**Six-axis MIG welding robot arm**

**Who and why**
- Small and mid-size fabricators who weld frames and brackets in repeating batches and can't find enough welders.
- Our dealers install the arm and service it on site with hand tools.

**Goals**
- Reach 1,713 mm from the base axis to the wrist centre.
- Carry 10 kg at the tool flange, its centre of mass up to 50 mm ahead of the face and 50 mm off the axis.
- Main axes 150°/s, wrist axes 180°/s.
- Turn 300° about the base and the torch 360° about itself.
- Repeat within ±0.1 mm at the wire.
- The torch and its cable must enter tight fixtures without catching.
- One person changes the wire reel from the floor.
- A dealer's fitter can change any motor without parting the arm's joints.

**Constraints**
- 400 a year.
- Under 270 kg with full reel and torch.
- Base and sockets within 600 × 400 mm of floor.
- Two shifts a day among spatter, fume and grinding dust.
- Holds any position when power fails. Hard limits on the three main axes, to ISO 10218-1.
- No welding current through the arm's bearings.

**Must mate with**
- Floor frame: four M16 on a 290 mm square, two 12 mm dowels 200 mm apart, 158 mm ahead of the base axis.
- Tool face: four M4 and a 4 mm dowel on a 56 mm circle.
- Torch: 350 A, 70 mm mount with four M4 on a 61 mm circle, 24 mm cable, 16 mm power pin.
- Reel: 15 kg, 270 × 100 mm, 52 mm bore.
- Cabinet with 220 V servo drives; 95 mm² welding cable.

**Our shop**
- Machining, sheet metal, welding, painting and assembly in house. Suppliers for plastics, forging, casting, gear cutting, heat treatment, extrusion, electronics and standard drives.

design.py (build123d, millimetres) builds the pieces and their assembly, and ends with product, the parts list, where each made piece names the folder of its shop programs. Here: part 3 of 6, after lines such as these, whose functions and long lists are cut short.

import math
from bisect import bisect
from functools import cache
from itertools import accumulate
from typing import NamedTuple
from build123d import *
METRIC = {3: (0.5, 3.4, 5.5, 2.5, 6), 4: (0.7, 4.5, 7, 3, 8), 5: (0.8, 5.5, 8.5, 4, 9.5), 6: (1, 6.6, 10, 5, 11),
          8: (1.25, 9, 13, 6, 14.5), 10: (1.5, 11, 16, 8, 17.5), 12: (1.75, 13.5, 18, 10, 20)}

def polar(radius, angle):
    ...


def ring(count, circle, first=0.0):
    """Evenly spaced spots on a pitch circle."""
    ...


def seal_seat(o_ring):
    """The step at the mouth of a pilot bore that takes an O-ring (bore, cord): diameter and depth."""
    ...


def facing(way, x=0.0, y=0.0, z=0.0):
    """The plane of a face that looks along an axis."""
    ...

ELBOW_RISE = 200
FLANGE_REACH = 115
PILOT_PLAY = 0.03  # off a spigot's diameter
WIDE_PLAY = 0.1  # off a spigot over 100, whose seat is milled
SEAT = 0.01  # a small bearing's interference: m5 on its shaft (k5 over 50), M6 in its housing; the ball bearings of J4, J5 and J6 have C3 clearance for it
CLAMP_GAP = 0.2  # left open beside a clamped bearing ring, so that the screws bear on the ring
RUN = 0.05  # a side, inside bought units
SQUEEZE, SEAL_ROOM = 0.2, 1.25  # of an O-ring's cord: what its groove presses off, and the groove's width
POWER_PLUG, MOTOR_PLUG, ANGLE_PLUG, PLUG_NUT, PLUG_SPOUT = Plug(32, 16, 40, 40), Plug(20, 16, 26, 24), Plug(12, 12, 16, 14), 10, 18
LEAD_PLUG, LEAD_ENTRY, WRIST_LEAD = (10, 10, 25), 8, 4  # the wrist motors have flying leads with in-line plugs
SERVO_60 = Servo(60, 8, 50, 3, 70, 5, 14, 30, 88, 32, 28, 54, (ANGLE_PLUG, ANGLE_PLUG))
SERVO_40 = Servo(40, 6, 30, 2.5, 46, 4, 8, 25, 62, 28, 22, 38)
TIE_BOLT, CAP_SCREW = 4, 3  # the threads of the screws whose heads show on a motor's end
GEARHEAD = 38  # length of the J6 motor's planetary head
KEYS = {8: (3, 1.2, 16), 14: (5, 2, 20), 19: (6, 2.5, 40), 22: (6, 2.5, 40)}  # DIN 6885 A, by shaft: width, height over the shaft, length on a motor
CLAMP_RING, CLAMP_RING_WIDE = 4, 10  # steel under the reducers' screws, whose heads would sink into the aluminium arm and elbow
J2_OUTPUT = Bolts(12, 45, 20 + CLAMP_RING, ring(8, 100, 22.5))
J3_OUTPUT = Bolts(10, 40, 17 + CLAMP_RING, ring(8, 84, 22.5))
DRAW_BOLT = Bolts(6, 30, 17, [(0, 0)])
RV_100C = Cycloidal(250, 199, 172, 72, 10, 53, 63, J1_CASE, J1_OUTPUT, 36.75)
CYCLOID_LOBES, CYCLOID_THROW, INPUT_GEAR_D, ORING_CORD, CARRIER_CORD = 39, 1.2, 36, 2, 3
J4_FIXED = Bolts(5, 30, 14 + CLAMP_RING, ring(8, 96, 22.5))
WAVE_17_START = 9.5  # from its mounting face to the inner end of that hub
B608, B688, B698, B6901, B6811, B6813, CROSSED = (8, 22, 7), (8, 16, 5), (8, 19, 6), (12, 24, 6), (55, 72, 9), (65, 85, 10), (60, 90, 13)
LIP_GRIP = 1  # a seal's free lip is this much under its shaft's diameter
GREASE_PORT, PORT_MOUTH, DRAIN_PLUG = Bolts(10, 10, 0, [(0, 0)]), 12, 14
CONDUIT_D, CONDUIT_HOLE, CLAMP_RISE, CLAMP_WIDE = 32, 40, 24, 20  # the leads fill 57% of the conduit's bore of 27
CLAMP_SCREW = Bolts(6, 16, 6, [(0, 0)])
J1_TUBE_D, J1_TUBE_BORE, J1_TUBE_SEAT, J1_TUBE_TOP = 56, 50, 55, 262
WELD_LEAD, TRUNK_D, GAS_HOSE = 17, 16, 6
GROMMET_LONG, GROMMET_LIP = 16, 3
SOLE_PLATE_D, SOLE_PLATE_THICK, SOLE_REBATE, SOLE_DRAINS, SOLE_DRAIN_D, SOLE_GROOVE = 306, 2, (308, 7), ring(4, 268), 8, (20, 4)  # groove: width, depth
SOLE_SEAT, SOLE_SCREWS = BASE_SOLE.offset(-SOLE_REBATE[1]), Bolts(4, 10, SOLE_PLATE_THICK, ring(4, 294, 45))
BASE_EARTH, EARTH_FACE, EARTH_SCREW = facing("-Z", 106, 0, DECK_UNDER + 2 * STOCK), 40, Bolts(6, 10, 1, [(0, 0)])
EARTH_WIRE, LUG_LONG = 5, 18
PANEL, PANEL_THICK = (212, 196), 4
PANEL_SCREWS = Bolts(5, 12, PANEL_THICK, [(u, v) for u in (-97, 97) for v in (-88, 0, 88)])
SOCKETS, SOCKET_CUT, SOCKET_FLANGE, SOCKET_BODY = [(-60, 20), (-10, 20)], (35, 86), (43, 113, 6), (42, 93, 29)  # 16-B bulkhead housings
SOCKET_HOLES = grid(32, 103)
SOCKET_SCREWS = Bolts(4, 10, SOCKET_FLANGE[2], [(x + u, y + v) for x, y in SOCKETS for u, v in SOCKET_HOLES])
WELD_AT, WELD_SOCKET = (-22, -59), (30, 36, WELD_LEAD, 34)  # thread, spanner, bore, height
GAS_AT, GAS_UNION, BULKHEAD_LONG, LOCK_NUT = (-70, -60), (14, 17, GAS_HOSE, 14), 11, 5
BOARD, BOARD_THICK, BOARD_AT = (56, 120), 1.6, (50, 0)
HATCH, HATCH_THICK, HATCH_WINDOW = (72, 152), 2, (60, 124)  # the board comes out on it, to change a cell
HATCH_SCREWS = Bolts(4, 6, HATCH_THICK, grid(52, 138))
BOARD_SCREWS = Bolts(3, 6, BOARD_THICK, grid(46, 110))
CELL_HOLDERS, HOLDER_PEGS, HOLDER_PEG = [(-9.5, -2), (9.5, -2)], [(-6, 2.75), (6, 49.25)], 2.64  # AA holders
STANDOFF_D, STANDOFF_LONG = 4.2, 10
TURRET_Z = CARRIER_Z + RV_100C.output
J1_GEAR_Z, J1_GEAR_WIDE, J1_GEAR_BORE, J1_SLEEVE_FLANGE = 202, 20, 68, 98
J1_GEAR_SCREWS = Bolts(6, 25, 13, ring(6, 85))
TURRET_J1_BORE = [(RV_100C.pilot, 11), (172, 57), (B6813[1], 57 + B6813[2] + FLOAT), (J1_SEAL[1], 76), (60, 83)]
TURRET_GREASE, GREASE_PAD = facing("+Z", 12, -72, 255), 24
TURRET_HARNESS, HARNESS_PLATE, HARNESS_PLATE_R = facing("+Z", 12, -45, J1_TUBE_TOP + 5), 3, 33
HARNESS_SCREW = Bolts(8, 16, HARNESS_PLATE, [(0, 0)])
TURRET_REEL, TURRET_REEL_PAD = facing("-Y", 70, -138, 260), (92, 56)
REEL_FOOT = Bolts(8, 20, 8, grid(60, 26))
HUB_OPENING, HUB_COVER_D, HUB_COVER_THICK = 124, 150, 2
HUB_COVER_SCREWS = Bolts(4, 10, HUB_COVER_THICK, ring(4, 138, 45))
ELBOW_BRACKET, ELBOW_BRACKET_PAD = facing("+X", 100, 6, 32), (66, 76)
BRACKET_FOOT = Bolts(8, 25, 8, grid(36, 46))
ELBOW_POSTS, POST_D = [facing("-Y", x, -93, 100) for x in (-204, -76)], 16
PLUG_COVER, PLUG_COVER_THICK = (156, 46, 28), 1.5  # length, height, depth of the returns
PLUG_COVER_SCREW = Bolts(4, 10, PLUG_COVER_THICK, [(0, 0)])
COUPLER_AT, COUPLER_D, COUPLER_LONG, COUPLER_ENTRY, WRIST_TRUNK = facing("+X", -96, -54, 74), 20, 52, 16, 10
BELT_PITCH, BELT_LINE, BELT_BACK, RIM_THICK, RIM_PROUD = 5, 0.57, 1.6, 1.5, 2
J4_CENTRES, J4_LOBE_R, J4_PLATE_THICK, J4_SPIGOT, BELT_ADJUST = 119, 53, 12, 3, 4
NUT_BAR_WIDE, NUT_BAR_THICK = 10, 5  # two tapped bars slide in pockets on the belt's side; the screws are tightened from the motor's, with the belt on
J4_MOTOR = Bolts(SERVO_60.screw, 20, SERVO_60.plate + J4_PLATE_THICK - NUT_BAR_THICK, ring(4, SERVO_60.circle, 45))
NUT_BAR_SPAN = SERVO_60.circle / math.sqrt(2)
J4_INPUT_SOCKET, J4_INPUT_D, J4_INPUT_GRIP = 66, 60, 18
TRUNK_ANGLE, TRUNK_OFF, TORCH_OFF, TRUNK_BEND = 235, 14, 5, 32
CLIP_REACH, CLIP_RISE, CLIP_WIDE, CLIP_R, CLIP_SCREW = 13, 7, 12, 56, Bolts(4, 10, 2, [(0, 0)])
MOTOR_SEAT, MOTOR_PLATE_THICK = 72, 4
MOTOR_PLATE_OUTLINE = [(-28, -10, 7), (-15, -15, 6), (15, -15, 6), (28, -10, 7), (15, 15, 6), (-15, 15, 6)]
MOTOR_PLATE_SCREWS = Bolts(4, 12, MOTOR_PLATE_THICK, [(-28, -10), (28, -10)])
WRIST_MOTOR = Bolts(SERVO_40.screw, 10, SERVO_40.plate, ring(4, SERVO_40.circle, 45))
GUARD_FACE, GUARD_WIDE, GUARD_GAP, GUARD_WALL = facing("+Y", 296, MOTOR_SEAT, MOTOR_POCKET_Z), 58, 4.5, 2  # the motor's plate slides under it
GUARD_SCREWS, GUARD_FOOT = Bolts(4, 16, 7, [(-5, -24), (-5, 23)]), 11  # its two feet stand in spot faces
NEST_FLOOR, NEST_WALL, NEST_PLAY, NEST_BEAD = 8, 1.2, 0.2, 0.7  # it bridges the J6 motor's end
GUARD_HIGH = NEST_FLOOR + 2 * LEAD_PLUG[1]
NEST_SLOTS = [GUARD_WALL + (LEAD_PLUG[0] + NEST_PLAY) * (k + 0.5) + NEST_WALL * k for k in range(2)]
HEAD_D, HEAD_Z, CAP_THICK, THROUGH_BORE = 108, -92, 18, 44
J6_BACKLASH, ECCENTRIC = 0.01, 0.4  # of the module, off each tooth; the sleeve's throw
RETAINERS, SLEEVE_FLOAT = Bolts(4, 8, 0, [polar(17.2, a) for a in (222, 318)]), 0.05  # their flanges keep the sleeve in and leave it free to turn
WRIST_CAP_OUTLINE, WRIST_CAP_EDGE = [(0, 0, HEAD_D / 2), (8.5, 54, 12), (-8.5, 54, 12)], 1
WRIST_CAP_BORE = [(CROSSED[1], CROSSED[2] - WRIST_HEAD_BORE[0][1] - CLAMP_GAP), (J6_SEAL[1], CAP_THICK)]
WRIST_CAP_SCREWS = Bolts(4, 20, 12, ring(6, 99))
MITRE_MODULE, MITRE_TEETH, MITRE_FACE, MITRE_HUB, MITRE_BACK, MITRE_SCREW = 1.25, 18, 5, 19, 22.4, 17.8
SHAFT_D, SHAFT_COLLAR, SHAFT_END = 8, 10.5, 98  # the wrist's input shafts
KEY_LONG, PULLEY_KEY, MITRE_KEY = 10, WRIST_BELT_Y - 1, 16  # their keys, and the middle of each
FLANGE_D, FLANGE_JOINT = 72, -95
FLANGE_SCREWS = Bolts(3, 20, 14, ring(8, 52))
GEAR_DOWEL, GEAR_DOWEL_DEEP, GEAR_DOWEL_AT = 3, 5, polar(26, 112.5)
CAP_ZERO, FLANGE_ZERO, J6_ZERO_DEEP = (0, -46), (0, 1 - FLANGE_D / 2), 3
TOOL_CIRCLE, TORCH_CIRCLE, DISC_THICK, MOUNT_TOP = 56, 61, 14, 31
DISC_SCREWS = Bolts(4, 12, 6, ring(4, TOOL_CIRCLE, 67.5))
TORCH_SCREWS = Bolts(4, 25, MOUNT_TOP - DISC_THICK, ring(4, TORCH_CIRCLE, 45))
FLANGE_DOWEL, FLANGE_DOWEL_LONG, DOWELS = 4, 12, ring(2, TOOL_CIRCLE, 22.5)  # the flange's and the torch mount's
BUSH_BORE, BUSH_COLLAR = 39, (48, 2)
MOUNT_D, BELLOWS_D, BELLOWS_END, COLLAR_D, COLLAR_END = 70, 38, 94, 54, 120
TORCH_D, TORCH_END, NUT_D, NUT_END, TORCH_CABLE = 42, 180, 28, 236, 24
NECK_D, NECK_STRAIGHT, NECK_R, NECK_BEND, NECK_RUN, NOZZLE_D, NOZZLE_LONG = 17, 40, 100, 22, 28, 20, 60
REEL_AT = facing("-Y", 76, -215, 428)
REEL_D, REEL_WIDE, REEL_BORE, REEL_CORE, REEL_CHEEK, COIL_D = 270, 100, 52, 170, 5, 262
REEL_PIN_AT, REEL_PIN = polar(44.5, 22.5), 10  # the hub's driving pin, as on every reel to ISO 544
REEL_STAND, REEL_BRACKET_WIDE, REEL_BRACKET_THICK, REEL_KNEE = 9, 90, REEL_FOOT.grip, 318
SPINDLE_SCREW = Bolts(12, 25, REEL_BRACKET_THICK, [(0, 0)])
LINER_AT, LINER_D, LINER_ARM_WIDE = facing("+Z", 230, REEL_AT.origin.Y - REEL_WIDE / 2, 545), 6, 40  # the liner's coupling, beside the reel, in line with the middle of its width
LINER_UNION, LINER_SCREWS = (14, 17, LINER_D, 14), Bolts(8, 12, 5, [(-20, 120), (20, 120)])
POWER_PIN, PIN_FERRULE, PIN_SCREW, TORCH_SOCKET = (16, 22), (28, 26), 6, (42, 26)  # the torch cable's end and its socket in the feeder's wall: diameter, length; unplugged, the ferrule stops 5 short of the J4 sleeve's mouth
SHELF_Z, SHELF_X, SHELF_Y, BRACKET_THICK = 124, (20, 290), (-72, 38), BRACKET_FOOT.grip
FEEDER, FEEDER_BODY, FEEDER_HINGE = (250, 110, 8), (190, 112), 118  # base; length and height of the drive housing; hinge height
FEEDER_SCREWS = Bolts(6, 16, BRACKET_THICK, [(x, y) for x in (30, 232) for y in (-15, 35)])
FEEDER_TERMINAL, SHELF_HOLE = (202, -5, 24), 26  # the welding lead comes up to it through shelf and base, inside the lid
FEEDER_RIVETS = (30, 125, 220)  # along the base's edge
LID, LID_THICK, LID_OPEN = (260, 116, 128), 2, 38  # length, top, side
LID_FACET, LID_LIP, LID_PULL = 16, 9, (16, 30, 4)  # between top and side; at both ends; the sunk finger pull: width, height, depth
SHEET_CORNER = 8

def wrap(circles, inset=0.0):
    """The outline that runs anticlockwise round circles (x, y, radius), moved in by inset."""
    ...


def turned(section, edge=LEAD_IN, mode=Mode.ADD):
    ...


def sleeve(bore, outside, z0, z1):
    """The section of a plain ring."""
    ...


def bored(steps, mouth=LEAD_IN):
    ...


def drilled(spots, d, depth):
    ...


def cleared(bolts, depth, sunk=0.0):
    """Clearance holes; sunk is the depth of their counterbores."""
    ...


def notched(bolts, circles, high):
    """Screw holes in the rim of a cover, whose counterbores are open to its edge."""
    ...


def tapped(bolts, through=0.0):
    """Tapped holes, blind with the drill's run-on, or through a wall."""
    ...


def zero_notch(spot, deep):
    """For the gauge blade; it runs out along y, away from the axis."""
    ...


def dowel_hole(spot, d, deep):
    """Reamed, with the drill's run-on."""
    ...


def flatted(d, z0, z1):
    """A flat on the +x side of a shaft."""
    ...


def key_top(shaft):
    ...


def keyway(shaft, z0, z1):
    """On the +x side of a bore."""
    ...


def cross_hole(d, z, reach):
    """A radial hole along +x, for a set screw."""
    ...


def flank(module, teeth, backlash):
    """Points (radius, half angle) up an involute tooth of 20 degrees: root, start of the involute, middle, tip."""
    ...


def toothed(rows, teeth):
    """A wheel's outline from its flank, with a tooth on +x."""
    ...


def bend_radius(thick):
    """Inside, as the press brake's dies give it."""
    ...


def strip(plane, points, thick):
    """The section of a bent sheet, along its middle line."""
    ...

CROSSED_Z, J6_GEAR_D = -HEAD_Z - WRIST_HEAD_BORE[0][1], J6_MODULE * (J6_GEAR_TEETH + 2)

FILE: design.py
FLANGE_BACK, FLANGE_DOWEL_DEEP = CROSSED_Z + CROSSED[2], FLANGE_DOWEL_LONG / 2
FLANGE_SPIGOT = facing("-Z", *GEAR_DOWEL_AT, CLAMP_GAP - FLANGE_JOINT)
FLANGE_SECTION = [(THROUGH_BORE, FLANGE_SPIGOT.origin.Z), (CROSSED[0] - PILOT_PLAY, FLANGE_SPIGOT.origin.Z), (CROSSED[0] - PILOT_PLAY, FLANGE_BACK), (FLANGE_D, FLANGE_BACK),
                  (FLANGE_D, FLANGE_REACH), (THROUGH_BORE, FLANGE_REACH)]


def make_tool_flange():
    with BuildPart() as flange:
        turned(FLANGE_SECTION)
        with Locations((0, 0, FLANGE_REACH)):
            cleared(FLANGE_SCREWS, FLANGE_REACH + FLANGE_JOINT, FLANGE_REACH + FLANGE_JOINT - FLANGE_SCREWS.grip)
            tapped(DISC_SCREWS)
            dowel_hole(DOWELS[0], FLANGE_DOWEL, FLANGE_DOWEL_DEEP)
            zero_notch(FLANGE_ZERO, J6_ZERO_DEEP)
        with Locations(FLANGE_SPIGOT):
            dowel_hole((0, 0), GEAR_DOWEL, GEAR_DOWEL_DEEP)
    return flange.part


DISC_RECESS = (BUSH_COLLAR[0] + WIDE_PLAY, BUSH_COLLAR[1] + 0.1)
DISC_SECTION = [(BUSH_BORE, DISC_RECESS[1]), DISC_RECESS, (DISC_RECESS[0], 0), (MOUNT_D, 0), (MOUNT_D, DISC_THICK), (BUSH_BORE, DISC_THICK)]


def make_insulating_disc():
    with BuildPart() as insulator:
        turned(DISC_SECTION)
        with Locations((0, 0, DISC_THICK)):
            cleared(DISC_SCREWS, DISC_THICK, DISC_THICK - DISC_SCREWS.grip)
            tapped(TORCH_SCREWS)
            drilled(DOWELS, FLANGE_DOWEL + 0.1, DISC_THICK)
    return insulator.part


def make_wrist_cap():
    """Its joint face lies on z = 0. It presses the bearing's outer ring, and sealant fills the gap to the wrist."""
    with BuildPart() as cap:
        with BuildSketch():
            add(wrap(WRIST_CAP_OUTLINE))
        extrude(amount=CAP_THICK)
        chamfer(cap.faces().sort_by(Axis.Z)[-1].edges(), WRIST_CAP_EDGE)
        with Locations(facing("-Z")):
            bored(WRIST_CAP_BORE)
        notched(WRIST_CAP_SCREWS, WRIST_CAP_OUTLINE, CAP_THICK)
        with Locations((0, 0, CAP_THICK)):
            zero_notch(CAP_ZERO, J6_ZERO_DEEP)
    return cap.part


def make_lead_guard():
    """Printed. It stands on the floor of the far belt channel, with the belt on its -x side."""
    low, (wide, high, long) = (Align.MIN, Align.CENTER, Align.MIN), LEAD_PLUG
    slot, room = wide + NEST_PLAY, long + 2 * NEST_PLAY
    with BuildPart() as guard:
        with Locations((0, 0, GUARD_GAP)):
            Box(GUARD_WALL, GUARD_WIDE, GUARD_HIGH - GUARD_GAP, align=low)
        for x, y in GUARD_SCREWS.spots:
            with Locations((x, y)):
                Cylinder(GUARD_FOOT / 2, GUARD_SCREWS.grip, align=(Align.CENTER, Align.CENTER, Align.MIN))
            with Locations((x, y, GUARD_GAP)):
                Box(-x, GUARD_FOOT - 2, GUARD_SCREWS.grip - GUARD_GAP, align=low)
        with Locations((0, 0, GUARD_SCREWS.grip)):
            cleared(GUARD_SCREWS, GUARD_SCREWS.grip)
        with Locations((GUARD_WALL, 0, NEST_FLOOR - NEST_WALL)):
            Box(len(NEST_SLOTS) * (slot + NEST_WALL), room + 2 * NEST_WALL, GUARD_HIGH - NEST_FLOOR + NEST_WALL, align=low)
        with BuildSketch(Plane.XY.offset(NEST_FLOOR)):
            with Locations(*((x, 0) for x in NEST_SLOTS)):
                Rectangle(slot, room)
                Rectangle(WRIST_LEAD + 1, GUARD_WIDE)
        extrude(amount=GUARD_HIGH, mode=Mode.SUBTRACT)
        with BuildSketch(Plane.XZ):  # beads that snap over the plugs' edges
            with Locations(*((x + slot / 2, NEST_FLOOR + high * deep) for x in NEST_SLOTS for deep in (1, 2))):
                Circle(NEST_BEAD)
        extrude(amount=long / 4, both=True)
        split(bisect_by=Plane.XY.offset(GUARD_HIGH), keep=Keep.BOTTOM)
    return guard.part


# ================================================================ Sheet pieces


def holes(spots, d):
    with Locations(*spots):
        Circle(d / 2, mode=Mode.SUBTRACT)


def sole_plate_flat():
    with BuildSketch() as flat:
        Circle(SOLE_PLATE_D / 2)
        holes(SOLE_SCREWS.spots, METRIC[SOLE_SCREWS.d][1])
        holes(SOLE_DRAINS, SOLE_DRAIN_D)
    return flat.sketch


def make_sole_plate():
    with BuildPart() as plate:
        extrude(sole_plate_flat(), SOLE_PLATE_THICK)
    return plate.part


def panel_flat():
    with BuildSketch() as flat:
        RectangleRounded(*PANEL, 8)
        holes(PANEL_SCREWS.spots, METRIC[PANEL_SCREWS.d][1])
        with Locations(*SOCKETS):
            RectangleRounded(*SOCKET_CUT, 2, mode=Mode.SUBTRACT)
        with Locations(BOARD_AT):
            RectangleRounded(*HATCH_WINDOW, 2, mode=Mode.SUBTRACT)
        holes([WELD_AT], WELD_SOCKET[0] + 0.5)
        holes([GAS_AT], GAS_UNION[0] + 0.5)
    return flat.sketch


PANEL_THREADS = SOCKET_SCREWS._replace(spots=SOCKET_SCREWS.spots + [(BOARD_AT[0] + u, BOARD_AT[1] + v) for u, v in HATCH_SCREWS.spots])


def make_connector_plate():
    with BuildPart() as plate:
        extrude(panel_flat(), PANEL_THICK)
        with Locations((0, 0, PANEL_THICK)):
            tapped(PANEL_THREADS, PANEL_THICK)
    return plate.part


def hatch_flat():
    with BuildSketch() as flat:
        RectangleRounded(*HATCH, SHEET_CORNER)
        holes(HATCH_SCREWS.spots, METRIC[HATCH_SCREWS.d][1])
    return flat.sketch


def make_battery_hatch():
    with BuildPart() as hatch:
        extrude(hatch_flat(), HATCH_THICK)
        with Locations((0, 0, HATCH_THICK)):
            drilled(BOARD_SCREWS.spots, STANDOFF_D, HATCH_THICK)
    return hatch.part


def harness_plate_flat():
    """Its origin lies on J1."""
    x, y, _ = TURRET_HARNESS.origin
    with BuildSketch() as flat:
        add(wrap([(0, 0, HARNESS_PLATE_R), (x, y, GREASE_PAD / 2)]))
        holes([(0, 0)], J1_TUBE_BORE)
        holes([(x, y)], METRIC[HARNESS_SCREW.d][1])
    return flat.sketch


def make_harness_plate():  # one grips the harness in the connector box and one on the turret, so that it twists between them and not at its plugs
    with BuildPart() as plate:
        extrude(harness_plate_flat(), HARNESS_PLATE)
    return plate.part


def clamp_ring_flat(bolts):
    middle = math.hypot(*bolts.spots[0])
    with BuildSketch() as flat:
        Circle(middle + CLAMP_RING_WIDE)
        Circle(middle - CLAMP_RING_WIDE, mode=Mode.SUBTRACT)
        holes(bolts.spots, METRIC[bolts.d][1])
    return flat.sketch


def make_clamp_ring(bolts):
    with BuildPart() as washer:
        extrude(clamp_ring_flat(bolts), CLAMP_RING)
    return washer.part


def make_j2_clamp_ring():
    return make_clamp_ring(J2_OUTPUT)


def make_j3_clamp_ring():
    return make_clamp_ring(J3_OUTPUT)


def make_j4_clamp_ring():
    return make_clamp_ring(J4_FIXED)


def make_battery_board():
    with BuildPart() as board:
        with BuildSketch():
            Rectangle(*BOARD)
            holes(BOARD_SCREWS.spots, 3.2)
            holes([(x + u, y + v) for x, y in CELL_HOLDERS for u, v in HOLDER_PEGS], HOLDER_PEG)
        extrude(amount=BOARD_THICK)
    return board.part


def hub_cover_flat():
    with BuildSketch() as flat:
        Circle(HUB_COVER_D / 2)
        holes(HUB_COVER_SCREWS.spots, METRIC[HUB_COVER_SCREWS.d][1])
    return flat.sketch


def make_hub_cover():
    with BuildPart() as cover:
        extrude(hub_cover_flat(), HUB_COVER_THICK)
    return cover.part


def motor_plate_flat():
    with BuildSketch() as flat:
        add(wrap(MOTOR_PLATE_OUTLINE))
        Circle(SERVO_40.pilot / 2 + 0.15, mode=Mode.SUBTRACT)
        with Locations(*MOTOR_PLATE_SCREWS.spots):  # the plate slides to tension the belt
            SlotOverall(METRIC[MOTOR_PLATE_SCREWS.d][1] + BELT_ADJUST, METRIC[MOTOR_PLATE_SCREWS.d][1], mode=Mode.SUBTRACT)
    return flat.sketch


def make_motor_plate():
    with BuildPart() as plate:
        extrude(motor_plate_flat(), MOTOR_PLATE_THICK)
        with Locations((0, 0, MOTOR_PLATE_THICK)):
            tapped(WRIST_MOTOR, MOTOR_PLATE_THICK)
    return plate.part


NUT_BAR_THREADS = J4_MOTOR._replace(spots=ring(2, NUT_BAR_SPAN))


def nut_bar_flat():
    with BuildSketch() as flat:
        SlotCenterToCenter(NUT_BAR_SPAN, NUT_BAR_WIDE)
    return flat.sketch


def make_nut_bar():
    with BuildPart() as bar:
        extrude(nut_bar_flat(), NUT_BAR_THICK)
        with Locations((0, 0, NUT_BAR_THICK)):
            tapped(NUT_BAR_THREADS, NUT_BAR_THICK)
    return bar.part


PLUG_COVER_POSTS = [(way * (ELBOW_POSTS[1].origin.X - ELBOW_POSTS[0].origin.X) / 2, 0) for way in (-1, 1)]


def make_plug_cover():
    """Its inner face lies on z = 0."""
    (long, high, deep), t = PLUG_COVER, PLUG_COVER_THICK
    with BuildPart() as cover:
        extrude(strip(Plane.YZ, [((t - high) / 2, t - deep), ((t - high) / 2, t / 2), ((high - t) / 2, t / 2), ((high - t) / 2, t - deep)], t), long / 2, both=True)
        with Locations((0, 0, t)):
            drilled(PLUG_COVER_POSTS, METRIC[PLUG_COVER_SCREW.d][1], t)
    return cover.part


REEL_STEP = TURRET_REEL.origin.Y - REEL_AT.origin.Y - REEL_STAND - REEL_BRACKET_THICK
REEL_AXIS = (REEL_AT.origin.X - TURRET_REEL.origin.X, REEL_AT.origin.Z - TURRET_REEL.origin.Z)
REEL_BRACKET_PATH = [(-TURRET_REEL_PAD[1] / 2, REEL_BRACKET_THICK / 2), (REEL_KNEE - TURRET_REEL.origin.Z, REEL_BRACKET_THICK / 2),
                     (REEL_KNEE - TURRET_REEL.origin.Z, REEL_STEP + REEL_BRACKET_THICK / 2), (REEL_AXIS[1] + 40, REEL_STEP + REEL_BRACKET_THICK / 2)]


def make_reel_bracket():
    t = REEL_BRACKET_THICK
    with BuildPart() as bracket:
        extrude(strip(Plane.YZ, REEL_BRACKET_PATH, t), REEL_BRACKET_WIDE / 2, both=True)
        foot, *_, head = bracket.edges().filter_by(Axis.Z).group_by(Axis.Y)
        fillet(foot + head, SHEET_CORNER)
        with Locations((0, 0, t)):
            cleared(REEL_FOOT, t)
        with Locations((*REEL_AXIS, REEL_STEP + t)):
            cleared(SPINDLE_SCREW, t)
        with Locations((0, 0, REEL_STEP + t)):
            tapped(LINER_SCREWS, t)
    return bracket.part


# The liner's arm stands in the reel bracket's coordinates: it rises behind the reel, and its end is bent over the rim.
LINER, LINER_ARM_THICK = TURRET_REEL.to_local_coords(LINER_AT.origin), LINER_SCREWS.grip
LINER_X, LINER_KNEE = (LINER.X - LINER_ARM_WIDE / 2, LINER.X + LINER_ARM_WIDE / 2), LINER.Y - bend_radius(LINER_ARM_THICK) - LINER_ARM_THICK
LINER_ARM = [(-36, 102), (40, 102), (LINER_X[1], LINER_KNEE - 36), (LINER_X[1], LINER_KNEE), (LINER_X[0], LINER_KNEE), (LINER_X[0], LINER_KNEE - 18), (20, 138), (-36, 138)]


def make_liner_arm():
    t = LINER_ARM_THICK
    with BuildPart() as arm:
        with BuildSketch(Plane.XY.offset(REEL_STEP - t)):
            Polygon(*LINER_ARM, align=None)
        extrude(amount=t)
        end = [(LINER_KNEE - 1, REEL_STEP - t / 2), (LINER.Y - t / 2, REEL_STEP - t / 2), (LINER.Y - t / 2, LINER.Z + LINER_ARM_WIDE / 2)]
        extrude(strip(Plane.YZ.offset(LINER_X[0]), end, t), LINER_ARM_WIDE, dir=(1, 0, 0))
        fillet(arm.edges().filter_by(Axis.Y).group_by(Axis.Z)[-1] + arm.edges().filter_by(Axis.Z).group_by(Axis.X)[0], SHEET_CORNER)
        with Locations(facing("+Y", *LINER)):
            bored([(LINER_UNION[0] + 0.5, t)], 0)
        with Locations((0, 0, REEL_STEP)):
            cleared(LINER_SCREWS, t)
    return arm.part


# The feeder bracket stands in the elbow's own coordinates: a web with a window, the shelf bent over at its top and the foot at its front.
# Its worst place is the corner over the foot: 170 MPa with 300 N sideways at the shelf's end, and 28 MPa for each g on the feeder.
BRACKET_BEND = bend_radius(BRACKET_THICK) + BRACKET_THICK  # outside radius
FOOT_X, FOOT_Z = ELBOW_BRACKET.origin.X, (ELBOW_BRACKET.origin.Z - ELBOW_BRACKET_PAD[1] / 2, ELBOW_BRACKET.origin.Z + ELBOW_BRACKET_PAD[1] / 2)
FOOT_END = ELBOW_BRACKET.origin.Y + ELBOW_BRACKET_PAD[0] / 2
BRACKET_WEB = [(SHELF_X[0], SHELF_Z - BRACKET_BEND), (SHELF_X[0], 86), (FOOT_X + BRACKET_BEND, 80), (FOOT_X + BRACKET_BEND, FOOT_Z[0]), (FOOT_X + 50, FOOT_Z[0]),
               (SHELF_X[1], 92), (SHELF_X[1], SHELF_Z - BRACKET_BEND)]
BRACKET_WINDOW = [(172, 30, 8), (254, 88, 6), (172, 86, 8)]
FEEDER_HOLES = [(SHELF_X[0] + x, sum(SHELF_Y) / 2 + y) for x, y in FEEDER_SCREWS.spots]
SHELF_HOLE_AT = (SHELF_X[0] + FEEDER_TERMINAL[0], sum(SHELF_Y) / 2 + FEEDER_TERMINAL[1])


def make_feeder_bracket():
    t, near = BRACKET_THICK, SHELF_Y[0]
    with BuildPart() as bracket:
        with BuildSketch(facing("-Y", y=near + t)):
            Polygon(*BRACKET_WEB, align=None)
            add(wrap(BRACKET_WINDOW), mode=Mode.SUBTRACT)
        extrude(amount=t)
        shelf = [(near + t / 2, SHELF_Z - BRACKET_BEND - 1), (near + t / 2, SHELF_Z - t / 2), (SHELF_Y[1], SHELF_Z - t / 2)]
        extrude(strip(Plane.YZ.offset(SHELF_X[0]), shelf, t), SHELF_X[1] - SHELF_X[0], dir=(1, 0, 0))
        fillet(bracket.edges().filter_by(Axis.Z).group_by(Axis.Y)[-1], SHEET_CORNER)
        foot = [(FOOT_X + BRACKET_BEND + 1, near + t / 2), (FOOT_X + t / 2, near + t / 2), (FOOT_X + t / 2, FOOT_END)]
        extrude(strip(Plane.XY.offset(FOOT_Z[0]), foot, t), FOOT_Z[1] - FOOT_Z[0], dir=(0, 0, 1))
        with Locations(ELBOW_BRACKET.offset(t)):
            cleared(BRACKET_FOOT, t)
        with Locations((0, 0, SHELF_Z)):
            drilled(FEEDER_HOLES, METRIC[FEEDER_SCREWS.d][1], t)
            drilled([SHELF_HOLE_AT], SHELF_HOLE, t)
    return bracket.part


# ================================================================ Bought parts, to their catalogue sizes


def hex_socket(d, top, deep):
    with BuildSketch(Plane.XY.offset(top)) as socket:
        RegularPolygon(METRIC[d][3] / 2, 6, major_radius=False)
    extrude(socket.sketch, -deep, mode=Mode.SUBTRACT)


@cache
def make_screw(d, length):
    head = METRIC[d][2]
    with BuildPart() as screw:
        turned([(0, -length), (0.8 * d, -length), (d, 0.1 * d - length), (d, 0), (head, 0), (head, 0.9 * d), (head - 0.2 * d, d), (0, d)], 0)
        hex_socket(d, d, 0.55 * d)
    return screw.part


def make_button_screw():
    with BuildPart() as screw:
        turned([(0, -RETAINERS.length), (3.1, -RETAINERS.length), (4, 0.5 - RETAINERS.length), (4, 0), (9.4, 0), (9.4, 0.8), (6.9, 0.9), (3.6, 2.2), (0, 2.2)], 0)
        hex_socket(3, 2.2, 1.4)
    return screw.part


@cache
def make_set_screw(d, long=None):
    """As long as it is thick, unless a length is given."""
    with BuildPart() as screw:
        turned(sleeve(0, d, -(long or d), 0), 0.1 * d)
        with BuildSketch():
            RegularPolygon(d / 4, 6, major_radius=False)
        extrude(amount=-0.4 * d, mode=Mode.SUBTRACT)
    return screw.part


def make_nut(d, spanner, high):
    with BuildPart() as nut:
        with BuildSketch():
            RegularPolygon(spanner / 2, 6, major_radius=False, rotation=30)
            Circle(d / 2, mode=Mode.SUBTRACT)
        extrude(amount=high)
    return nut.part


def make_key():
    wide = KEYS[SHAFT_D][0]
    with BuildPart() as key:
        with BuildSketch():
            SlotOverall(KEY_LONG, wide, rotation=90)
        extrude(amount=wide)
    return key.part


@cache
def make_ring(bore, outside, high, edge=0.3):
    """Washers, lip seals, standoffs, dowels and the rings of bearings."""
    with BuildPart() as part:
        turned(sleeve(bore, outside, 0, high), edge)
    return part.part


def race(size):
    """Where a bearing's inner ring ends and its outer ring, with the balls, begins."""
    return round(size[0] + 0.32 * (size[1] - size[0]), 1)


def make_inner_ring(size):
    return make_ring(size[0], race(size), size[2])


def make_outer_ring(size):
    return make_ring(race(size) + 2 * RUN, size[1], size[2])


@cache
def make_o_ring(bore, cord):
    """Free: what it shares with its seat is its squeeze."""
    with BuildPart() as seal:
        Torus((bore + cord) / 2, cord / 2)
    return seal.part


def pilot_ring(size):
    """The O-ring round a cycloidal reducer's pilot: bore and cord."""
    return size.pilot - 2 * (1 - SQUEEZE) * ORING_CORD, ORING_CORD


def carrier_ring(size):
    """The one in its carrier's face, between the bore and the screws."""
    return size.bore + 4 * CARRIER_CORD, CARRIER_CORD


def servo_outline(size):
    """A square body whose corners are cut back for the flange's screws."""
    with BuildSketch() as outline:
        Rectangle(size.flange - 1, size.flange - 1)
        Rectangle(*[size.circle - METRIC[size.screw][2] - 1] * 2, rotation=45, mode=Mode.INTERSECT)
        fillet(outline.vertices(), size.flange / 20)
    return outline.sketch


def rotor_section(size, play=0.0, head=0):
    """The rotor inside its housing: journals, magnets and the brake's disc."""
    journal, drum, end = size.shaft + 3 + 2 * play, round(0.45 * size.flange) + 20 * play, -head - size.stator
    stations = [(journal, size.pilot_high), (journal, -head - size.plate - 6 + play), (drum, -head - size.plate - 6 + play), (drum, end + 10 - play), (journal, end + 10 - play),
                (journal, end - 8 + 5 * play), (drum, end - 8 + 5 * play), (drum, end - 12 - 5 * play), (journal, end - 12 - 5 * play), (journal, end - size.brake - 8 - 10 * play)]
    return [(0, stations[-1][1]), *stations[::-1], (0, size.pilot_high)]


def outlets(size, head=0):
    """Where the power and brake lead, and the encoder lead, leave a motor on its +x side."""
    brake = -head - size.stator - size.brake
    return [facing("+X", size.flange / 2, 0, brake + size.brake / 2), facing("+X", size.encoder_d / 2, 0, brake - size.encoder / 2)]


def outlet(size, head, k):
    with Locations(outlets(size, head)[k].offset(-2)):
        if size.plugs:
            Cylinder(size.plugs[k].thread / 2, size.plugs[k].high + 2, align=(Align.CENTER, Align.CENTER, Align.MIN))
        else:
            Box(16, 12, 8, align=(Align.CENTER, Align.CENTER, Align.MIN))


def servo_face(size):
    with BuildSketch() as face:
        RectangleRounded(size.flange, size.flange, size.flange / 14)
        holes(ring(4, size.circle, 45), METRIC[size.screw][1])
    extrude(face.sketch, -size.plate)
    turned(sleeve(0, size.pilot - PILOT_PLAY, -2, size.pilot_high))


@cache
def make_stator(size, head=0):
    """z = 0 is the motor's face, and the shaft points along +z; head is the length of a gearhead in front."""
    with BuildPart() as stator:
        with BuildSketch(Plane.XY.offset(-head)):
            add(servo_outline(size))
        extrude(amount=-size.stator)
        if not head:
            servo_face(size)
        if size.flange > SERVO_60.flange:
            with BuildSketch(Plane.XY.offset(-size.plate - 10)):  # cooling flutes
                with PolarLocations(size.flange / 2, 4):
                    with GridLocations(1, size.flange / 10, 1, 4):
                        Rectangle(5, 4)
            extrude(amount=size.plate + 18 - size.stator, mode=Mode.SUBTRACT)
        turned(rotor_section(size, RUN, head), 0, Mode.SUBTRACT)
    return stator.part


def make_gearhead():
    with BuildPart() as head:
        with BuildSketch():
            add(servo_outline(SERVO_40))
        extrude(amount=-GEARHEAD)
        servo_face(SERVO_40)
        turned(rotor_section(SERVO_40, RUN, GEARHEAD), 0, Mode.SUBTRACT)
    return head.part


@cache
def make_brake(size, head=0):
    with BuildPart() as brake:
        with BuildSketch(Plane.XY.offset(-head - size.stator)):
            add(servo_outline(size))
        extrude(amount=-size.brake)
        chamfer(brake.faces().sort_by(Axis.Z)[0].edges(), size.flange / 30)
        if size.flange > SERVO_60.flange:
            with Locations(facing("-Z", z=-head - size.stator - size.brake)):  # the heads of the tie bolts
                with Locations(*ring(4, size.circle - 28, 45)):
                    add(make_screw(TIE_BOLT, TIE_BOLT))
        outlet(size, head, 0)
        turned(rotor_section(size, RUN, head), 0, Mode.SUBTRACT)
    return brake.part


@cache
def make_encoder(size, head=0):
    top = -head - size.stator - size.brake
    with BuildPart() as encoder:
        turned(sleeve(0, size.encoder_d, top - size.encoder, top), 0)
        fillet(encoder.edges().sort_by(Axis.Z)[0], size.encoder / 6)
        if size.plugs:
            with Locations(facing("-Z", z=top - size.encoder)):  # the cap's screws, sunk
                with Locations(*ring(4, size.encoder_d - 20, 45)):
                    bored([(METRIC[CAP_SCREW][4] + 0.5, CAP_SCREW + 1)], 0)
                    add(Pos(0, 0, -CAP_SCREW - 1) * make_screw(CAP_SCREW, CAP_SCREW))
        outlet(size, head, 1)
        turned(rotor_section(size, RUN, head), 0, Mode.SUBTRACT)
    return encoder.part


@cache
def make_rotor(size, head=0):
    wide, _, long = KEYS[size.shaft]
    with BuildPart() as rotor:
        turned(rotor_section(size, 0, head)[:-1] + [(size.shaft - 0.01, size.pilot_high), (size.shaft - 0.01, size.shaft_long), (0, size.shaft_long)], 0.3)
        with BuildSketch(facing("+X", 0, 0, size.shaft_long - long / 2 - 1)):
            SlotOverall(long, wide - 0.02, rotation=90)
        extrude(amount=key_top(size.shaft))
        if size.flange > SERVO_60.flange:
            with Locations((0, 0, size.shaft_long)):
                bored([(DRAW_BOLT.d, DRAW_BOLT.thread)], 0)
    return rotor.part


def make_plug(size):
    bore, _, d, long = size
    with BuildPart() as plug:
        turned([(bore, -PLUG_NUT), (d, -PLUG_NUT), (d, 4), (d - 5, 6), (d - 5, long - 6), (d - 12, long), (0, long), (0, 0), (bore, 0)])
    return plug.part


def make_angle_plug():
    bore, _, d, long = ANGLE_PLUG
    with BuildPart() as plug:
        turned([(bore, -PLUG_NUT), (d, -PLUG_NUT), (d, long), (0, long), (0, 0), (bore, 0)])
        with BuildSketch(facing("+X", z=long / 2)):
            Circle(5.5)
        extrude(amount=PLUG_SPOUT)
    return plug.part


def make_lead_plug():
    """Plug and socket, mated."""
    with BuildPart() as plug:
        Box(*LEAD_PLUG)
        fillet(plug.edges().filter_by(Axis.Z), 2)
        with Locations(facing("+Z", z=LEAD_PLUG[2] / 2), facing("-Z", z=-LEAD_PLUG[2] / 2)):
            bored([(WRIST_LEAD, LEAD_ENTRY)])
    return plug.part


def make_bumper(size):
    """Bonded to a steel foot, which the screws clamp."""
    with BuildPart() as bumper:
        with BuildSketch():
            RectangleRounded(size.wide, size.deep, 3)
        extrude(amount=size.high)
        fillet(bumper.faces().sort_by(Axis.Z)[-1].edges(), 2)
        with Locations((0, 0, size.high)):
            cleared(size.screws, size.high, size.high - size.screws.grip)
    return bumper.part


def main_bearings(size):
    """The places along z of a cycloidal reducer's two angular-contact bearings, their outside diameter and their width."""
    return (2 - size.back, size.front - 18), size.pilot - 12, 12


def cycloid_discs(size):
    """The places along z of its two discs, and their thickness."""
    (low, high), _, wide = main_bearings(size)
    thick = (high - low - wide - 5) / 2
    return (low + wide + 2, low + wide + thick + 3), thick

def carrier_posts(size):
    return ring(3, (size.carrier + size.bore) / 2, 30), (size.carrier - size.bore) / 3


def make_rv_case(size):
    """z = 0 is its mounting face, and the output lies toward +z."""
    (low, high), seat, wide = main_bearings(size)
    pilot, groove, lip = size.pilot - PILOT_PLAY, pilot_ring(size)[0], size.carrier + 2
    with BuildPart() as case:
        turned([(lip, -size.back), (pilot, -size.back), (pilot, -6.5), (groove, -6.5), (groove, -3.5), (pilot, -3.5), (pilot, 0), (size.flange, 0), (size.flange, size.case.grip),
                (pilot, size.case.grip), (pilot, size.front), (lip + 10, size.front), (lip + 10, high + wide), (seat, high + wide), (seat, high), (seat - 4, high),
                (seat - 4, low + wide), (seat, low + wide), (seat, low), (lip, low)], 0.3)
        with Locations((0, 0, size.case.grip)):
            cleared(size.case, size.case.grip)
    return case.part


def make_rv_bearing(size):
    _, seat, wide = main_bearings(size)
    return make_ring(size.carrier - 8 + 2 * RUN, seat, wide)


def make_rv_seal(size):
    return make_ring(size.carrier - LIP_GRIP, size.carrier + 12, 6)


def make_rv_carrier(size):
    (low, high), _, wide = main_bearings(size)
    (posts, post), face = carrier_posts(size), size.carrier - PILOT_PLAY
    groove, deep = seal_seat(carrier_ring(size))
    with BuildPart() as carrier:
        turned([(size.bore, -size.back), (face, -size.back), (face, low - RUN), (face - 8, low - RUN), (face - 8, low + wide + 1), (size.bore, low + wide + 1)], 0.3)
        turned([(size.bore, high - 1), (face - 8, high - 1), (face - 8, high + wide + RUN), (face, high + wide + RUN), (face, size.output), (size.bore, size.output)])
        turned(sleeve(groove - 2 * SEAL_ROOM * CARRIER_CORD, groove, size.output - deep, size.output), 0, Mode.SUBTRACT)
        with BuildSketch(Plane.XY.offset(low + wide)):
            with Locations(*posts):
                Circle(post / 2)
        extrude(amount=high - low - wide)
        with Locations((0, 0, size.output)):
            drilled(size.out.spots, size.out.d, size.out.thread)
    return carrier.part


def make_cycloid_disc(size):
    (posts, post), tip = carrier_posts(size), main_bearings(size)[1] / 2 - 2 - 2 * CYCLOID_THROW
    with BuildPart() as wheel:
        with BuildSketch():
            with BuildLine():
                for k in range(2 * CYCLOID_LOBES):
                    a, half = k * 180 / CYCLOID_LOBES, 90 / CYCLOID_LOBES
                    ThreePointArc(polar(tip - CYCLOID_THROW, a - half), polar(tip - 2 * CYCLOID_THROW * (k % 2), a), polar(tip - CYCLOID_THROW, a + half))
            make_face()
            Circle(size.bore / 2 + CYCLOID_THROW + 1, mode=Mode.SUBTRACT)
            holes(posts, post + 2 * CYCLOID_THROW + 2 * RUN)
        extrude(amount=cycloid_discs(size)[1])
    return wheel.part


def make_input_gear(motor):
    """In the motor's coordinates. Its teeth are not drawn."""
    end = motor.shaft_long + DRAW_BOLT.grip
    with BuildPart() as gear:
        turned([(motor.shaft, 8), (INPUT_GEAR_D, 8), (INPUT_GEAR_D, end), (METRIC[DRAW_BOLT.d][1], end), (METRIC[DRAW_BOLT.d][1], motor.shaft_long), (motor.shaft, motor.shaft_long)])
        keyway(motor.shaft, 8, motor.shaft_long)
    return gear.part


def make_input_sleeve():
    """The hollow input of the J1 reducer; z = 0 is the seat of the centre gear."""
    bore, shaft = J1_TUBE_D + 2, RV_100C.bore - 2 * RUN
    shoulder, seat = TURRET_Z + RV_100C.back + RUN - J1_GEAR_Z, TURRET_Z + TURRET_J1_BORE[1][1] - J1_GEAR_Z
    with BuildPart() as hub:
        turned([(bore, shoulder - 50), (shaft, shoulder - 50), (shaft, shoulder), (J1_SLEEVE_FLANGE, shoulder), (J1_SLEEVE_FLANGE, 0), (J1_GEAR_BORE - PILOT_PLAY, 0),
                (J1_GEAR_BORE - PILOT_PLAY, seat), (B6813[0] + SEAT, seat), (B6813[0] + SEAT, seat + B6813[2]), (bore, seat + B6813[2])])
        drilled(J1_GEAR_SCREWS.spots, J1_GEAR_SCREWS.d, J1_GEAR_SCREWS.thread)
    return hub.part


def wave_rollers(size):
    """The crossed-roller bearing of a strain-wave gear: inner and outer diameter, and where it lies along z."""
    return size.spline - 3, size.spline + 6, 1, size.outer.grip - 2


def make_flexspline(size):
    """With the bearing's outer ring. z = 0 is its mounting face, and the input lies toward +z."""
    _, rollers, z0, z1 = wave_rollers(size)
    rim, pilot, high, lip = size.flange - PILOT_PLAY, size.pilot - PILOT_PLAY, size.outer.grip, size.shaft + 2 * RUN
    with BuildPart() as spline:
        turned([(size.cup - 2, 0), (rim, 0), (rim, high), (size.spline + 1, high), (size.spline + 1, z1), (rollers, z1), (rollers, z0), (size.cup, z0),
                (size.cup, size.high - 4), (size.cup - 2, size.high - 4)], 0.3)
        if size.back:
            turned(sleeve(lip, pilot, -size.back, z0 / 2), 0.3)
        with Locations((0, 0, high)):
            cleared(size.outer, high)
    return spline.part


def make_wave_bearing(size):
    inner, outer, z0, z1 = wave_rollers(size)
    return make_ring(inner + 2 * RUN, outer, z1 - z0)


def make_circular_spline(size):
    """A sealed unit's closes round the input; an open unit's lets the wave generator in."""
    (inner, _, z0, z1), lip = wave_rollers(size), size.shaft + 2 * RUN
    mouth = [(lip, size.high), (lip, size.high - 3), (size.cup + 1, size.high - 3)] if size.back else [(size.cup + 1, size.high)]
    with BuildPart() as spline:
        turned([(size.cup + 1, z0 + RUN), (inner, z0 + RUN), (inner, z1 + RUN), (size.spline - PILOT_PLAY, z1 + RUN), (size.spline - PILOT_PLAY, size.high), *mouth], 0.3)
        with Locations((0, 0, size.high)):
            drilled(size.inner.spots, size.inner.d, size.inner.thread)
    return spline.part


def make_wave_generator(size):
    cam, z0, z1 = size.cup - 2 - 2 * RUN, size.high - 5 - round(size.cup / 7), size.high - 5
    start = -size.back if size.back else WAVE_17_START
    with BuildPart() as generator:
        turned([(size.bore, start), (size.shaft - 0.01, start), (size.shaft - 0.01, z0), (cam, z0), (cam, z1), (size.shaft - 0.01, z1), (size.shaft - 0.01, size.hub), (size.bore, size.hub)], 0.3)
        if size.bore in KEYS:
            keyway(size.bore, start, size.hub)
        else:
            flatted(size.shaft, size.hub - J4_INPUT_GRIP + 4, size.hub)
    return generator.part


def make_mitre_gear():
    """z is the distance from the pair's apex; a tooth and the set screw lie on +x."""
    lean, pitch = math.sqrt(0.5), MITRE_MODULE * MITRE_TEETH / 2
    cone, virtual = pitch / lean, MITRE_TEETH / lean
    heel = lambda r: (r * lean, pitch - (r - cone) * lean)  # a radius of the virtual spur gear on the back cone, as (radius, z)
    rows = [(heel(r)[0] / heel(r)[1], a / lean) for r, a in flank(MITRE_MODULE, virtual, J6_BACKLASH * MITRE_MODULE)]
    (tip_r, tip_z), (back_r, back_z) = heel(cone + MITRE_MODULE), heel(cone - 2 * MITRE_MODULE)
    toe = 1 - MITRE_FACE / cone
    with BuildPart() as gear:
        for z in (4, back_z + 1):
            with BuildSketch(Plane.XY.offset(z)):
                add(toothed([(r * z, a) for r, a in rows], MITRE_TEETH))
        loft(ruled=True)
        turned([(0, toe * back_z), (2 * toe * back_r, toe * back_z), (2 * toe * tip_r + 1, toe * tip_z - 0.5), (2 * tip_r + 1, tip_z - 0.5), (2 * back_r, back_z), (0, back_z)], 0, Mode.INTERSECT)
        turned([(0, back_z - 1), (MITRE_HUB - 1, back_z - 1), (MITRE_HUB, back_z + 0.5), (MITRE_HUB, MITRE_BACK - 1.5), (SHAFT_COLLAR, MITRE_BACK - 1.5), (SHAFT_COLLAR, MITRE_BACK), (0, MITRE_BACK)], 0)
        Cylinder(SHAFT_D / 2, 3 * MITRE_BACK, mode=Mode.SUBTRACT)
        keyway(SHAFT_D, 0, MITRE_BACK)
        cross_hole(4, MITRE_SCREW, MITRE_HUB / 2)
    return gear.part


def make_belt(driver, follower, centres, wide):
    """Round the follower at the origin and the driver on +x; the teeth are not drawn."""
    wheels = [(0, 0, follower.d / 2), (centres, 0, driver.d / 2)]
    with BuildPart() as belt:
        with BuildSketch():
            add(wrap(wheels, -BELT_BACK))
            add(wrap(wheels, -0.02), mode=Mode.SUBTRACT)
        extrude(amount=wide / 2, both=True)
    return belt.part


def make_grommet(hole, long, lip, ways):
    """It stands on its lip's inner face; ways: x, y and diameter of each cable."""
    with BuildPart() as grommet:
        turned([(0, -GROMMET_LIP), (hole + 2 * lip, -GROMMET_LIP), (hole + 2 * lip, 0), (hole + 0.4, 0), (hole + 0.4, long), (0, long)], 0.6)
        for x, y, d in ways:
            with Locations((x, y, long)):
                bored([(d, long + GROMMET_LIP)])
    return grommet.part


def make_earth_lug():
    with BuildPart() as lug:
        with BuildSketch():
            add(wrap([(0, 0, 6), (10, 0, 3)]))
            Circle(METRIC[EARTH_SCREW.d][1] / 2, mode=Mode.SUBTRACT)
        extrude(amount=EARTH_SCREW.grip)
        with BuildSketch(facing("+X", LUG_LONG, 0, EARTH_WIRE / 2 + EARTH_SCREW.grip + 0.5)):
            Circle(EARTH_WIRE / 2 + EARTH_SCREW.grip)
        extrude(amount=-10)
    return lug.part


def make_coupler():
    """Plug and socket, mated."""
    half = [(0, COUPLER_ENTRY), (WRIST_TRUNK, COUPLER_ENTRY), (WRIST_TRUNK, 0), (COUPLER_D - 6, 0), (COUPLER_D - 3, 8), (COUPLER_D - 3, 18), (COUPLER_D, 18)]
    with BuildPart() as coupler:
        turned(half + [(d, COUPLER_LONG - z) for d, z in half[::-1]])
    return coupler.part


def make_grease_plug():
    with BuildPart() as plug:
        turned([(0, -GREASE_PORT.length), (GREASE_PORT.d, -GREASE_PORT.length), (GREASE_PORT.d, 0), (14, 0), (14, 3), (0, 3)])
        hex_socket(6, 3, 5)
    return plug.part


def make_conduit_clamp():
    """Its screw stands on z; the conduit runs along y, beside the screw."""
    with BuildPart() as clamp:
        with BuildSketch(Plane.XZ):
            add(wrap([(CLAMP_RISE + 6, CLAMP_RISE, CONDUIT_D / 2 + 5), (10, 3, 3)]))
            with Locations((0, CLAMP_SCREW.grip / 2)):
                RectangleRounded(28, CLAMP_SCREW.grip, 1)
            holes([(CLAMP_RISE + 6, CLAMP_RISE)], CONDUIT_D)
        extrude(amount=CLAMP_WIDE / 2, both=True)
        with Locations((0, 0, CLAMP_SCREW.grip + 20)):
            cleared(CLAMP_SCREW, CLAMP_SCREW.grip + 20, 20)
    return clamp.part


def make_trunk_clip():
    """Its screw stands on z; the trunk runs along y, beside the screw."""
    with BuildPart() as clip:
        with BuildSketch(Plane.XZ):
            with Locations((CLIP_REACH, CLIP_RISE)):
                Circle(CLIP_RISE)
            with Locations((-CLIP_WIDE / 2, 0)):
                Rectangle(CLIP_REACH + CLIP_WIDE / 2, CLIP_SCREW.grip, align=Align.MIN)
            holes([(CLIP_REACH, CLIP_RISE)], WRIST_TRUNK)
        extrude(amount=CLIP_WIDE / 2, both=True)
        with Locations((0, 0, CLIP_SCREW.grip)):
            cleared(CLIP_SCREW, CLIP_SCREW.grip)
    return clip.part


def make_socket():
    wide, long, thick = SOCKET_FLANGE
    with BuildPart() as socket:
        with BuildSketch():
            RectangleRounded(wide, long, 5)
            holes(SOCKET_HOLES, METRIC[SOCKET_SCREWS.d][1])
        extrude(amount=thick)
        with BuildSketch():
            RectangleRounded(*SOCKET_BODY[:2], 5)
        extrude(amount=SOCKET_BODY[2])
        with BuildSketch(Plane.XY.offset(SOCKET_BODY[2])):
            RectangleRounded(SOCKET_CUT[0], SOCKET_CUT[1], 3)
        extrude(amount=-10, mode=Mode.SUBTRACT)
        with BuildSketch():
            RectangleRounded(SOCKET_CUT[0] - 1, SOCKET_CUT[1] - 1, 3)
        extrude(amount=-14)
    return socket.part


def make_bulkhead(thread, spanner, bore, high):
    """A welding socket, or a union for a hose or a liner."""
    with BuildPart() as fitting:
        turned([(bore, -BULKHEAD_LONG), (thread, -BULKHEAD_LONG), (thread, 0), (spanner - 2, 0), (spanner - 2, 0.8 * high), (bore + 5, high), (bore, high)])
        add(make_nut(thread, spanner, LOCK_NUT))
    return fitting.part


def make_reel():
    """Its inner cheek lies on z = 0."""
    cheek_out = REEL_WIDE - REEL_CHEEK
    with BuildPart() as reel:
        turned([(REEL_BORE, 0), (REEL_D, 0), (REEL_D, REEL_CHEEK), (REEL_CORE, REEL_CHEEK), (REEL_CORE, cheek_out), (REEL_D, cheek_out), (REEL_D, REEL_WIDE), (REEL_CORE - 8, REEL_WIDE),
                (REEL_CORE - 8, REEL_CHEEK), (REEL_BORE + 10, REEL_CHEEK), (REEL_BORE + 10, REEL_WIDE), (REEL_BORE, REEL_WIDE)], 1)
        with BuildSketch():
            with PolarLocations((REEL_BORE + REEL_CORE) / 4, 8):
                Rectangle((REEL_CORE - REEL_BORE) / 2 - 4, 4)
        extrude(amount=REEL_WIDE - 8)
        with Locations((0, 0, REEL_CHEEK)):
            drilled([REEL_PIN_AT], REEL_PIN + 0.5, REEL_CHEEK)
    return reel.part


def make_wire_coil():
    return make_ring(REEL_CORE, COIL_D, REEL_WIDE - 2 * REEL_CHEEK, 0)


def make_reel_spindle():
    with BuildPart() as spindle:
        turned([(0, -REEL_STAND), (44, -REEL_STAND), (44, -5), (20, -5), (20, REEL_WIDE + 10), (26, REEL_WIDE + 10), (26, REEL_WIDE + 16), (0, REEL_WIDE + 16)])
        with Locations(facing("-Z", z=-REEL_STAND)):
            bored([(SPINDLE_SCREW.d, SPINDLE_SCREW.thread)], 0)
    return spindle.part


def make_reel_hub():
    with BuildPart() as hub:
        turned([(20 + 2 * RUN, -5), (104, -5), (104, 0), (REEL_BORE - 0.4, 0), (REEL_BORE - 0.4, REEL_WIDE - 2), (48, REEL_WIDE - 2), (48, REEL_WIDE + 10), (20 + 2 * RUN, REEL_WIDE + 10)])
        with Locations(REEL_PIN_AT):
            Cylinder(REEL_PIN / 2, 14, align=(Align.CENTER, Align.CENTER, Align.MIN))
    return hub.part


def make_reel_nut():
    with BuildPart() as nut:
        turned(sleeve(48, 76, 0, 10))
        with BuildSketch():
            with PolarLocations(42, 8):
                Circle(7)
        extrude(amount=10, mode=Mode.SUBTRACT)
    return nut.part


TORCH_Y, TORCH_Z = polar(-TORCH_OFF, TRUNK_ANGLE)  # off the J4 axis
WIRE_Y, WIRE_Z = TORCH_Y - sum(SHELF_Y) / 2, TORCH_Z + ELBOW_RISE - SHELF_Z  # over the feeder's foot
LID_KNUCKLE, PULL_SEAT = (40, 150), facing("-Y", LID[0] / 2, -LID[1] - LID_THICK / 2, 40 - LID[2])
PIN_SEAT, PIN_LOCK = facing("-X", 0, WIRE_Y, WIRE_Z), facing("-Y", POWER_PIN[1] - 5, WIRE_Y - TORCH_SOCKET[0] / 2, WIRE_Z)


def make_feeder_frame():
    """Its origin lies under the middle of its front edge."""
    (long, wide, thick), (body_long, high) = FEEDER, FEEDER_BODY
    low = (Align.MIN, Align.MIN, Align.MIN)
    with BuildPart() as frame:
        with Locations((0, -wide / 2, 0)):
            Box(long, wide, thick, align=low)
            Box(12, wide, high, align=low)
        with Locations((body_long - 10, -wide / 2 + 20, 0)):
            Box(10, wide - 20, high - 10, align=low)
        with Locations((0, WIRE_Y + 14, 0)):
            Box(body_long, wide / 2 - WIRE_Y - 14, high, align=low)
        fillet(frame.edges().filter_by(Axis.Z).group_by(Axis.Y)[0], 3)
        with Locations(facing("+X", 0, WIRE_Y, WIRE_Z)):  # socket of the torch's power pin
            Cylinder(TORCH_SOCKET[0] / 2, TORCH_SOCKET[1], align=(Align.CENTER, Align.CENTER, Align.MIN))
        with Locations(PIN_SEAT):
            bored([(POWER_PIN[0], POWER_PIN[1] + 1)])
        with Locations(PIN_LOCK):
            bored([(PIN_SCREW, TORCH_SOCKET[0] / 2)], 0)
        with Locations(facing("+X", body_long, WIRE_Y, WIRE_Z)):  # wire inlet
            Cylinder(8, 22, align=(Align.CENTER, Align.CENTER, Align.MIN))
        with BuildSketch(facing("+X", LID_KNUCKLE[0] - 12, wide / 2 - 5, FEEDER_HINGE)):
            add(wrap([(0, 0, 5), (0, -10, 5)]))
        extrude(amount=LID_KNUCKLE[1] - LID_KNUCKLE[0] + 24)
        with BuildSketch(facing("+X", LID_KNUCKLE[0] - RUN, wide / 2 - 5, FEEDER_HINGE)):
            Rectangle(20, 2 * (FEEDER_HINGE - high))
            Circle(2.5, mode=Mode.SUBTRACT)
        extrude(amount=LID_KNUCKLE[1] - LID_KNUCKLE[0] + 2 * RUN, mode=Mode.SUBTRACT)
        with Locations(facing("-Z")):
            drilled([(x, -y) for x, y in FEEDER_SCREWS.spots], FEEDER_SCREWS.d, FEEDER_SCREWS.thread)
        with Locations((*FEEDER_TERMINAL[:2], thick)):  # terminal block of the welding current
            Box(2 * (FEEDER_TERMINAL[0] - body_long), 30, 44, align=(Align.CENTER, Align.CENTER, Align.MIN))
        with Locations(FEEDER_TERMINAL):
            bored([(WELD_LEAD, FEEDER_TERMINAL[2])], 0)
        with BuildSketch(facing("-Y", 0, -wide / 2, thick / 2)):
            with Locations(*((x, 0) for x in FEEDER_RIVETS)):
                Circle(3.5)
        extrude(amount=2)
        with BuildSketch(facing("-Y", 96, WIRE_Y + 14, WIRE_Z - 12)):  # the four-roll drive with its two pressure knobs
            RectangleRounded(140, 90, 10)
        extrude(amount=20)
        with BuildSketch(facing("-Y", 96, WIRE_Y - 6, WIRE_Z)):
            with GridLocations(56, 31, 2, 2):
                Circle(15)
            with Locations((0, -38)):
                Circle(17)
        extrude(amount=14)
        with BuildSketch(facing("+Z", 96, WIRE_Y - 8, WIRE_Z + 2)):
            with GridLocations(116, 1, 2, 1):
                Circle(9)
        extrude(amount=34)
    return frame.part


def make_feeder_lid():
    """Shut; its hinge runs along x through the origin."""
    (long, top, side), t = LID, LID_THICK
    roof, inward = 5.5 + t / 2, LID_FACET + LID_LIP * math.tan(math.radians(22.5))
    path = [(0, roof), (LID_FACET - top, roof), (-top, roof - LID_FACET), (-top, 5.5 - side)]
    with BuildPart() as lid:
        extrude(strip(Plane.YZ.offset(-4), path, t), long, dir=(1, 0, 0))
        for x in (-4, long - 4 - t):
            with BuildSketch(Plane.YZ.offset(x)):
                Polygon(*path, (LID_LIP - top, 5.5 - side), (LID_LIP - top, roof - inward), (inward - top, roof - LID_LIP), (0, roof - LID_LIP), align=None)
            extrude(amount=t, dir=(1, 0, 0))
        with BuildSketch(Plane.YZ.offset(LID_KNUCKLE[0])):
            add(wrap([(0, 0, 5), (-3, 3, 4)]))
            Circle(2.5 + RUN, mode=Mode.SUBTRACT)
        extrude(amount=LID_KNUCKLE[1] - LID_KNUCKLE[0])
        with Locations(PULL_SEAT):
            Box(*LID_PULL[:2], 3 * t, mode=Mode.SUBTRACT)
        with BuildSketch(facing("+Z", 96, -top / 3, 5.5 + t)):  # hoods over the pressure knobs
            with GridLocations(80, 1, 2, 1):
                RectangleRounded(34, 26, 5)
        extrude(amount=8)
    return lid.part


def make_lid_pull():
    """Its rim lies on the lid."""
    wide, high, deep = LID_PULL
    with BuildPart() as pull:
        with BuildSketch():
            RectangleRounded(wide + 4, high + 4, 2)
        extrude(amount=1.5)
        with BuildSketch():
            Rectangle(wide, high)
        extrude(amount=-deep - 1.5)
        with BuildSketch(Plane.XY.offset(-deep)):
            RectangleRounded(wide - 3, high - 3, 2)
        extrude(amount=2 * deep, mode=Mode.SUBTRACT)
    return pull.part


def make_power_pin():
    """z = 0 is its shoulder."""
    (pin, long), back = POWER_PIN, PIN_FERRULE[1] / 3
    with BuildPart() as plug:
        turned([(5, -long), (pin - PILOT_PLAY, -long), (pin - PILOT_PLAY, 0), (TORCH_CABLE, 0), (TORCH_CABLE, back), (5, back)])
    return plug.part


def make_pin_ferrule():  # moulded over the pin and the cable's end, so that no live metal is bare
    return make_ring(TORCH_CABLE, *PIN_FERRULE, 0.6)


def make_torch_mount():
    """Like the torch's other parts, with z from the tool flange."""
    with BuildPart() as mount:
        turned(sleeve(TORCH_CABLE + 4, MOUNT_D, DISC_THICK, MOUNT_TOP), 1)
        with Locations((0, 0, MOUNT_TOP)):
            cleared(TORCH_SCREWS, TORCH_SCREWS.grip)
        with Locations((*DOWELS[1], DISC_THICK)):
            Cylinder(FLANGE_DOWEL / 2, FLANGE_DOWEL_LONG)
    return mount.part


def make_torch_bellows():
    folds = [(BELLOWS_D - 3 * (k % 2), MOUNT_TOP + 6 + k * 4.5) for k in range(13)]
    with BuildPart() as bellows:
        turned([(TORCH_CABLE + 4, MOUNT_TOP), (BELLOWS_D + 6, MOUNT_TOP), *folds, (BELLOWS_D, BELLOWS_END), (TORCH_CABLE + 4, BELLOWS_END)], 0)
    return bellows.part


def make_torch_body():
    with BuildPart() as torch:
        turned([(0, BELLOWS_END), (COLLAR_D, BELLOWS_END), (COLLAR_D, COLLAR_END), (TORCH_D, COLLAR_END), (TORCH_D, TORCH_END - 8), (NUT_D + 4, TORCH_END), (0, TORCH_END)], 2)
        with BuildSketch(Plane.XY.offset(COLLAR_END - 2)):  # the heads of the collar's screws
            with PolarLocations((COLLAR_D + TORCH_D) / 4, 4, 45):
                Circle(2.5)
        extrude(amount=5)
        with BuildSketch(facing("-Y", z=(COLLAR_END + TORCH_END) / 2)):  # the neck's clamp
            RectangleRounded(18, 40, 4)
        extrude(amount=TORCH_D / 2 + 5)
    return torch.part


def make_torch_sleeve():
    """Sewn, over the collision switch's lead: it grips the neck nut and laps the mount."""
    lap, grip = MOUNT_TOP - 14, NUT_D - 4
    with BuildPart() as cover:
        turned([(MOUNT_D, lap), (MOUNT_D + 3, lap), (MOUNT_D + 3, MOUNT_TOP), (MOUNT_D + 7, MOUNT_TOP + 5), (MOUNT_D + 7, COLLAR_END + 6), (59, TORCH_END - 7), (grip + 3, TORCH_END + 7),
                (grip + 3, TORCH_END + 16), (grip, TORCH_END + 16), (grip, TORCH_END + 6), (56, TORCH_END - 8), (MOUNT_D + 4, COLLAR_END + 6), (MOUNT_D + 4, MOUNT_TOP + 5), (MOUNT_D, MOUNT_TOP)], 0)
    return cover.part


def make_torch_nut():
    with BuildPart() as nut:
        turned([(0, TORCH_END), (NUT_D - 4, TORCH_END), (NUT_D - 4, TORCH_END + 20), (NUT_D, TORCH_END + 20), (NUT_D, NUT_END), (0, NUT_END)], 1.5)
    return nut.part


NECK_KNEE = Vector(0, 0, NUT_END + NECK_STRAIGHT + NECK_R * math.tan(math.radians(NECK_BEND / 2)))
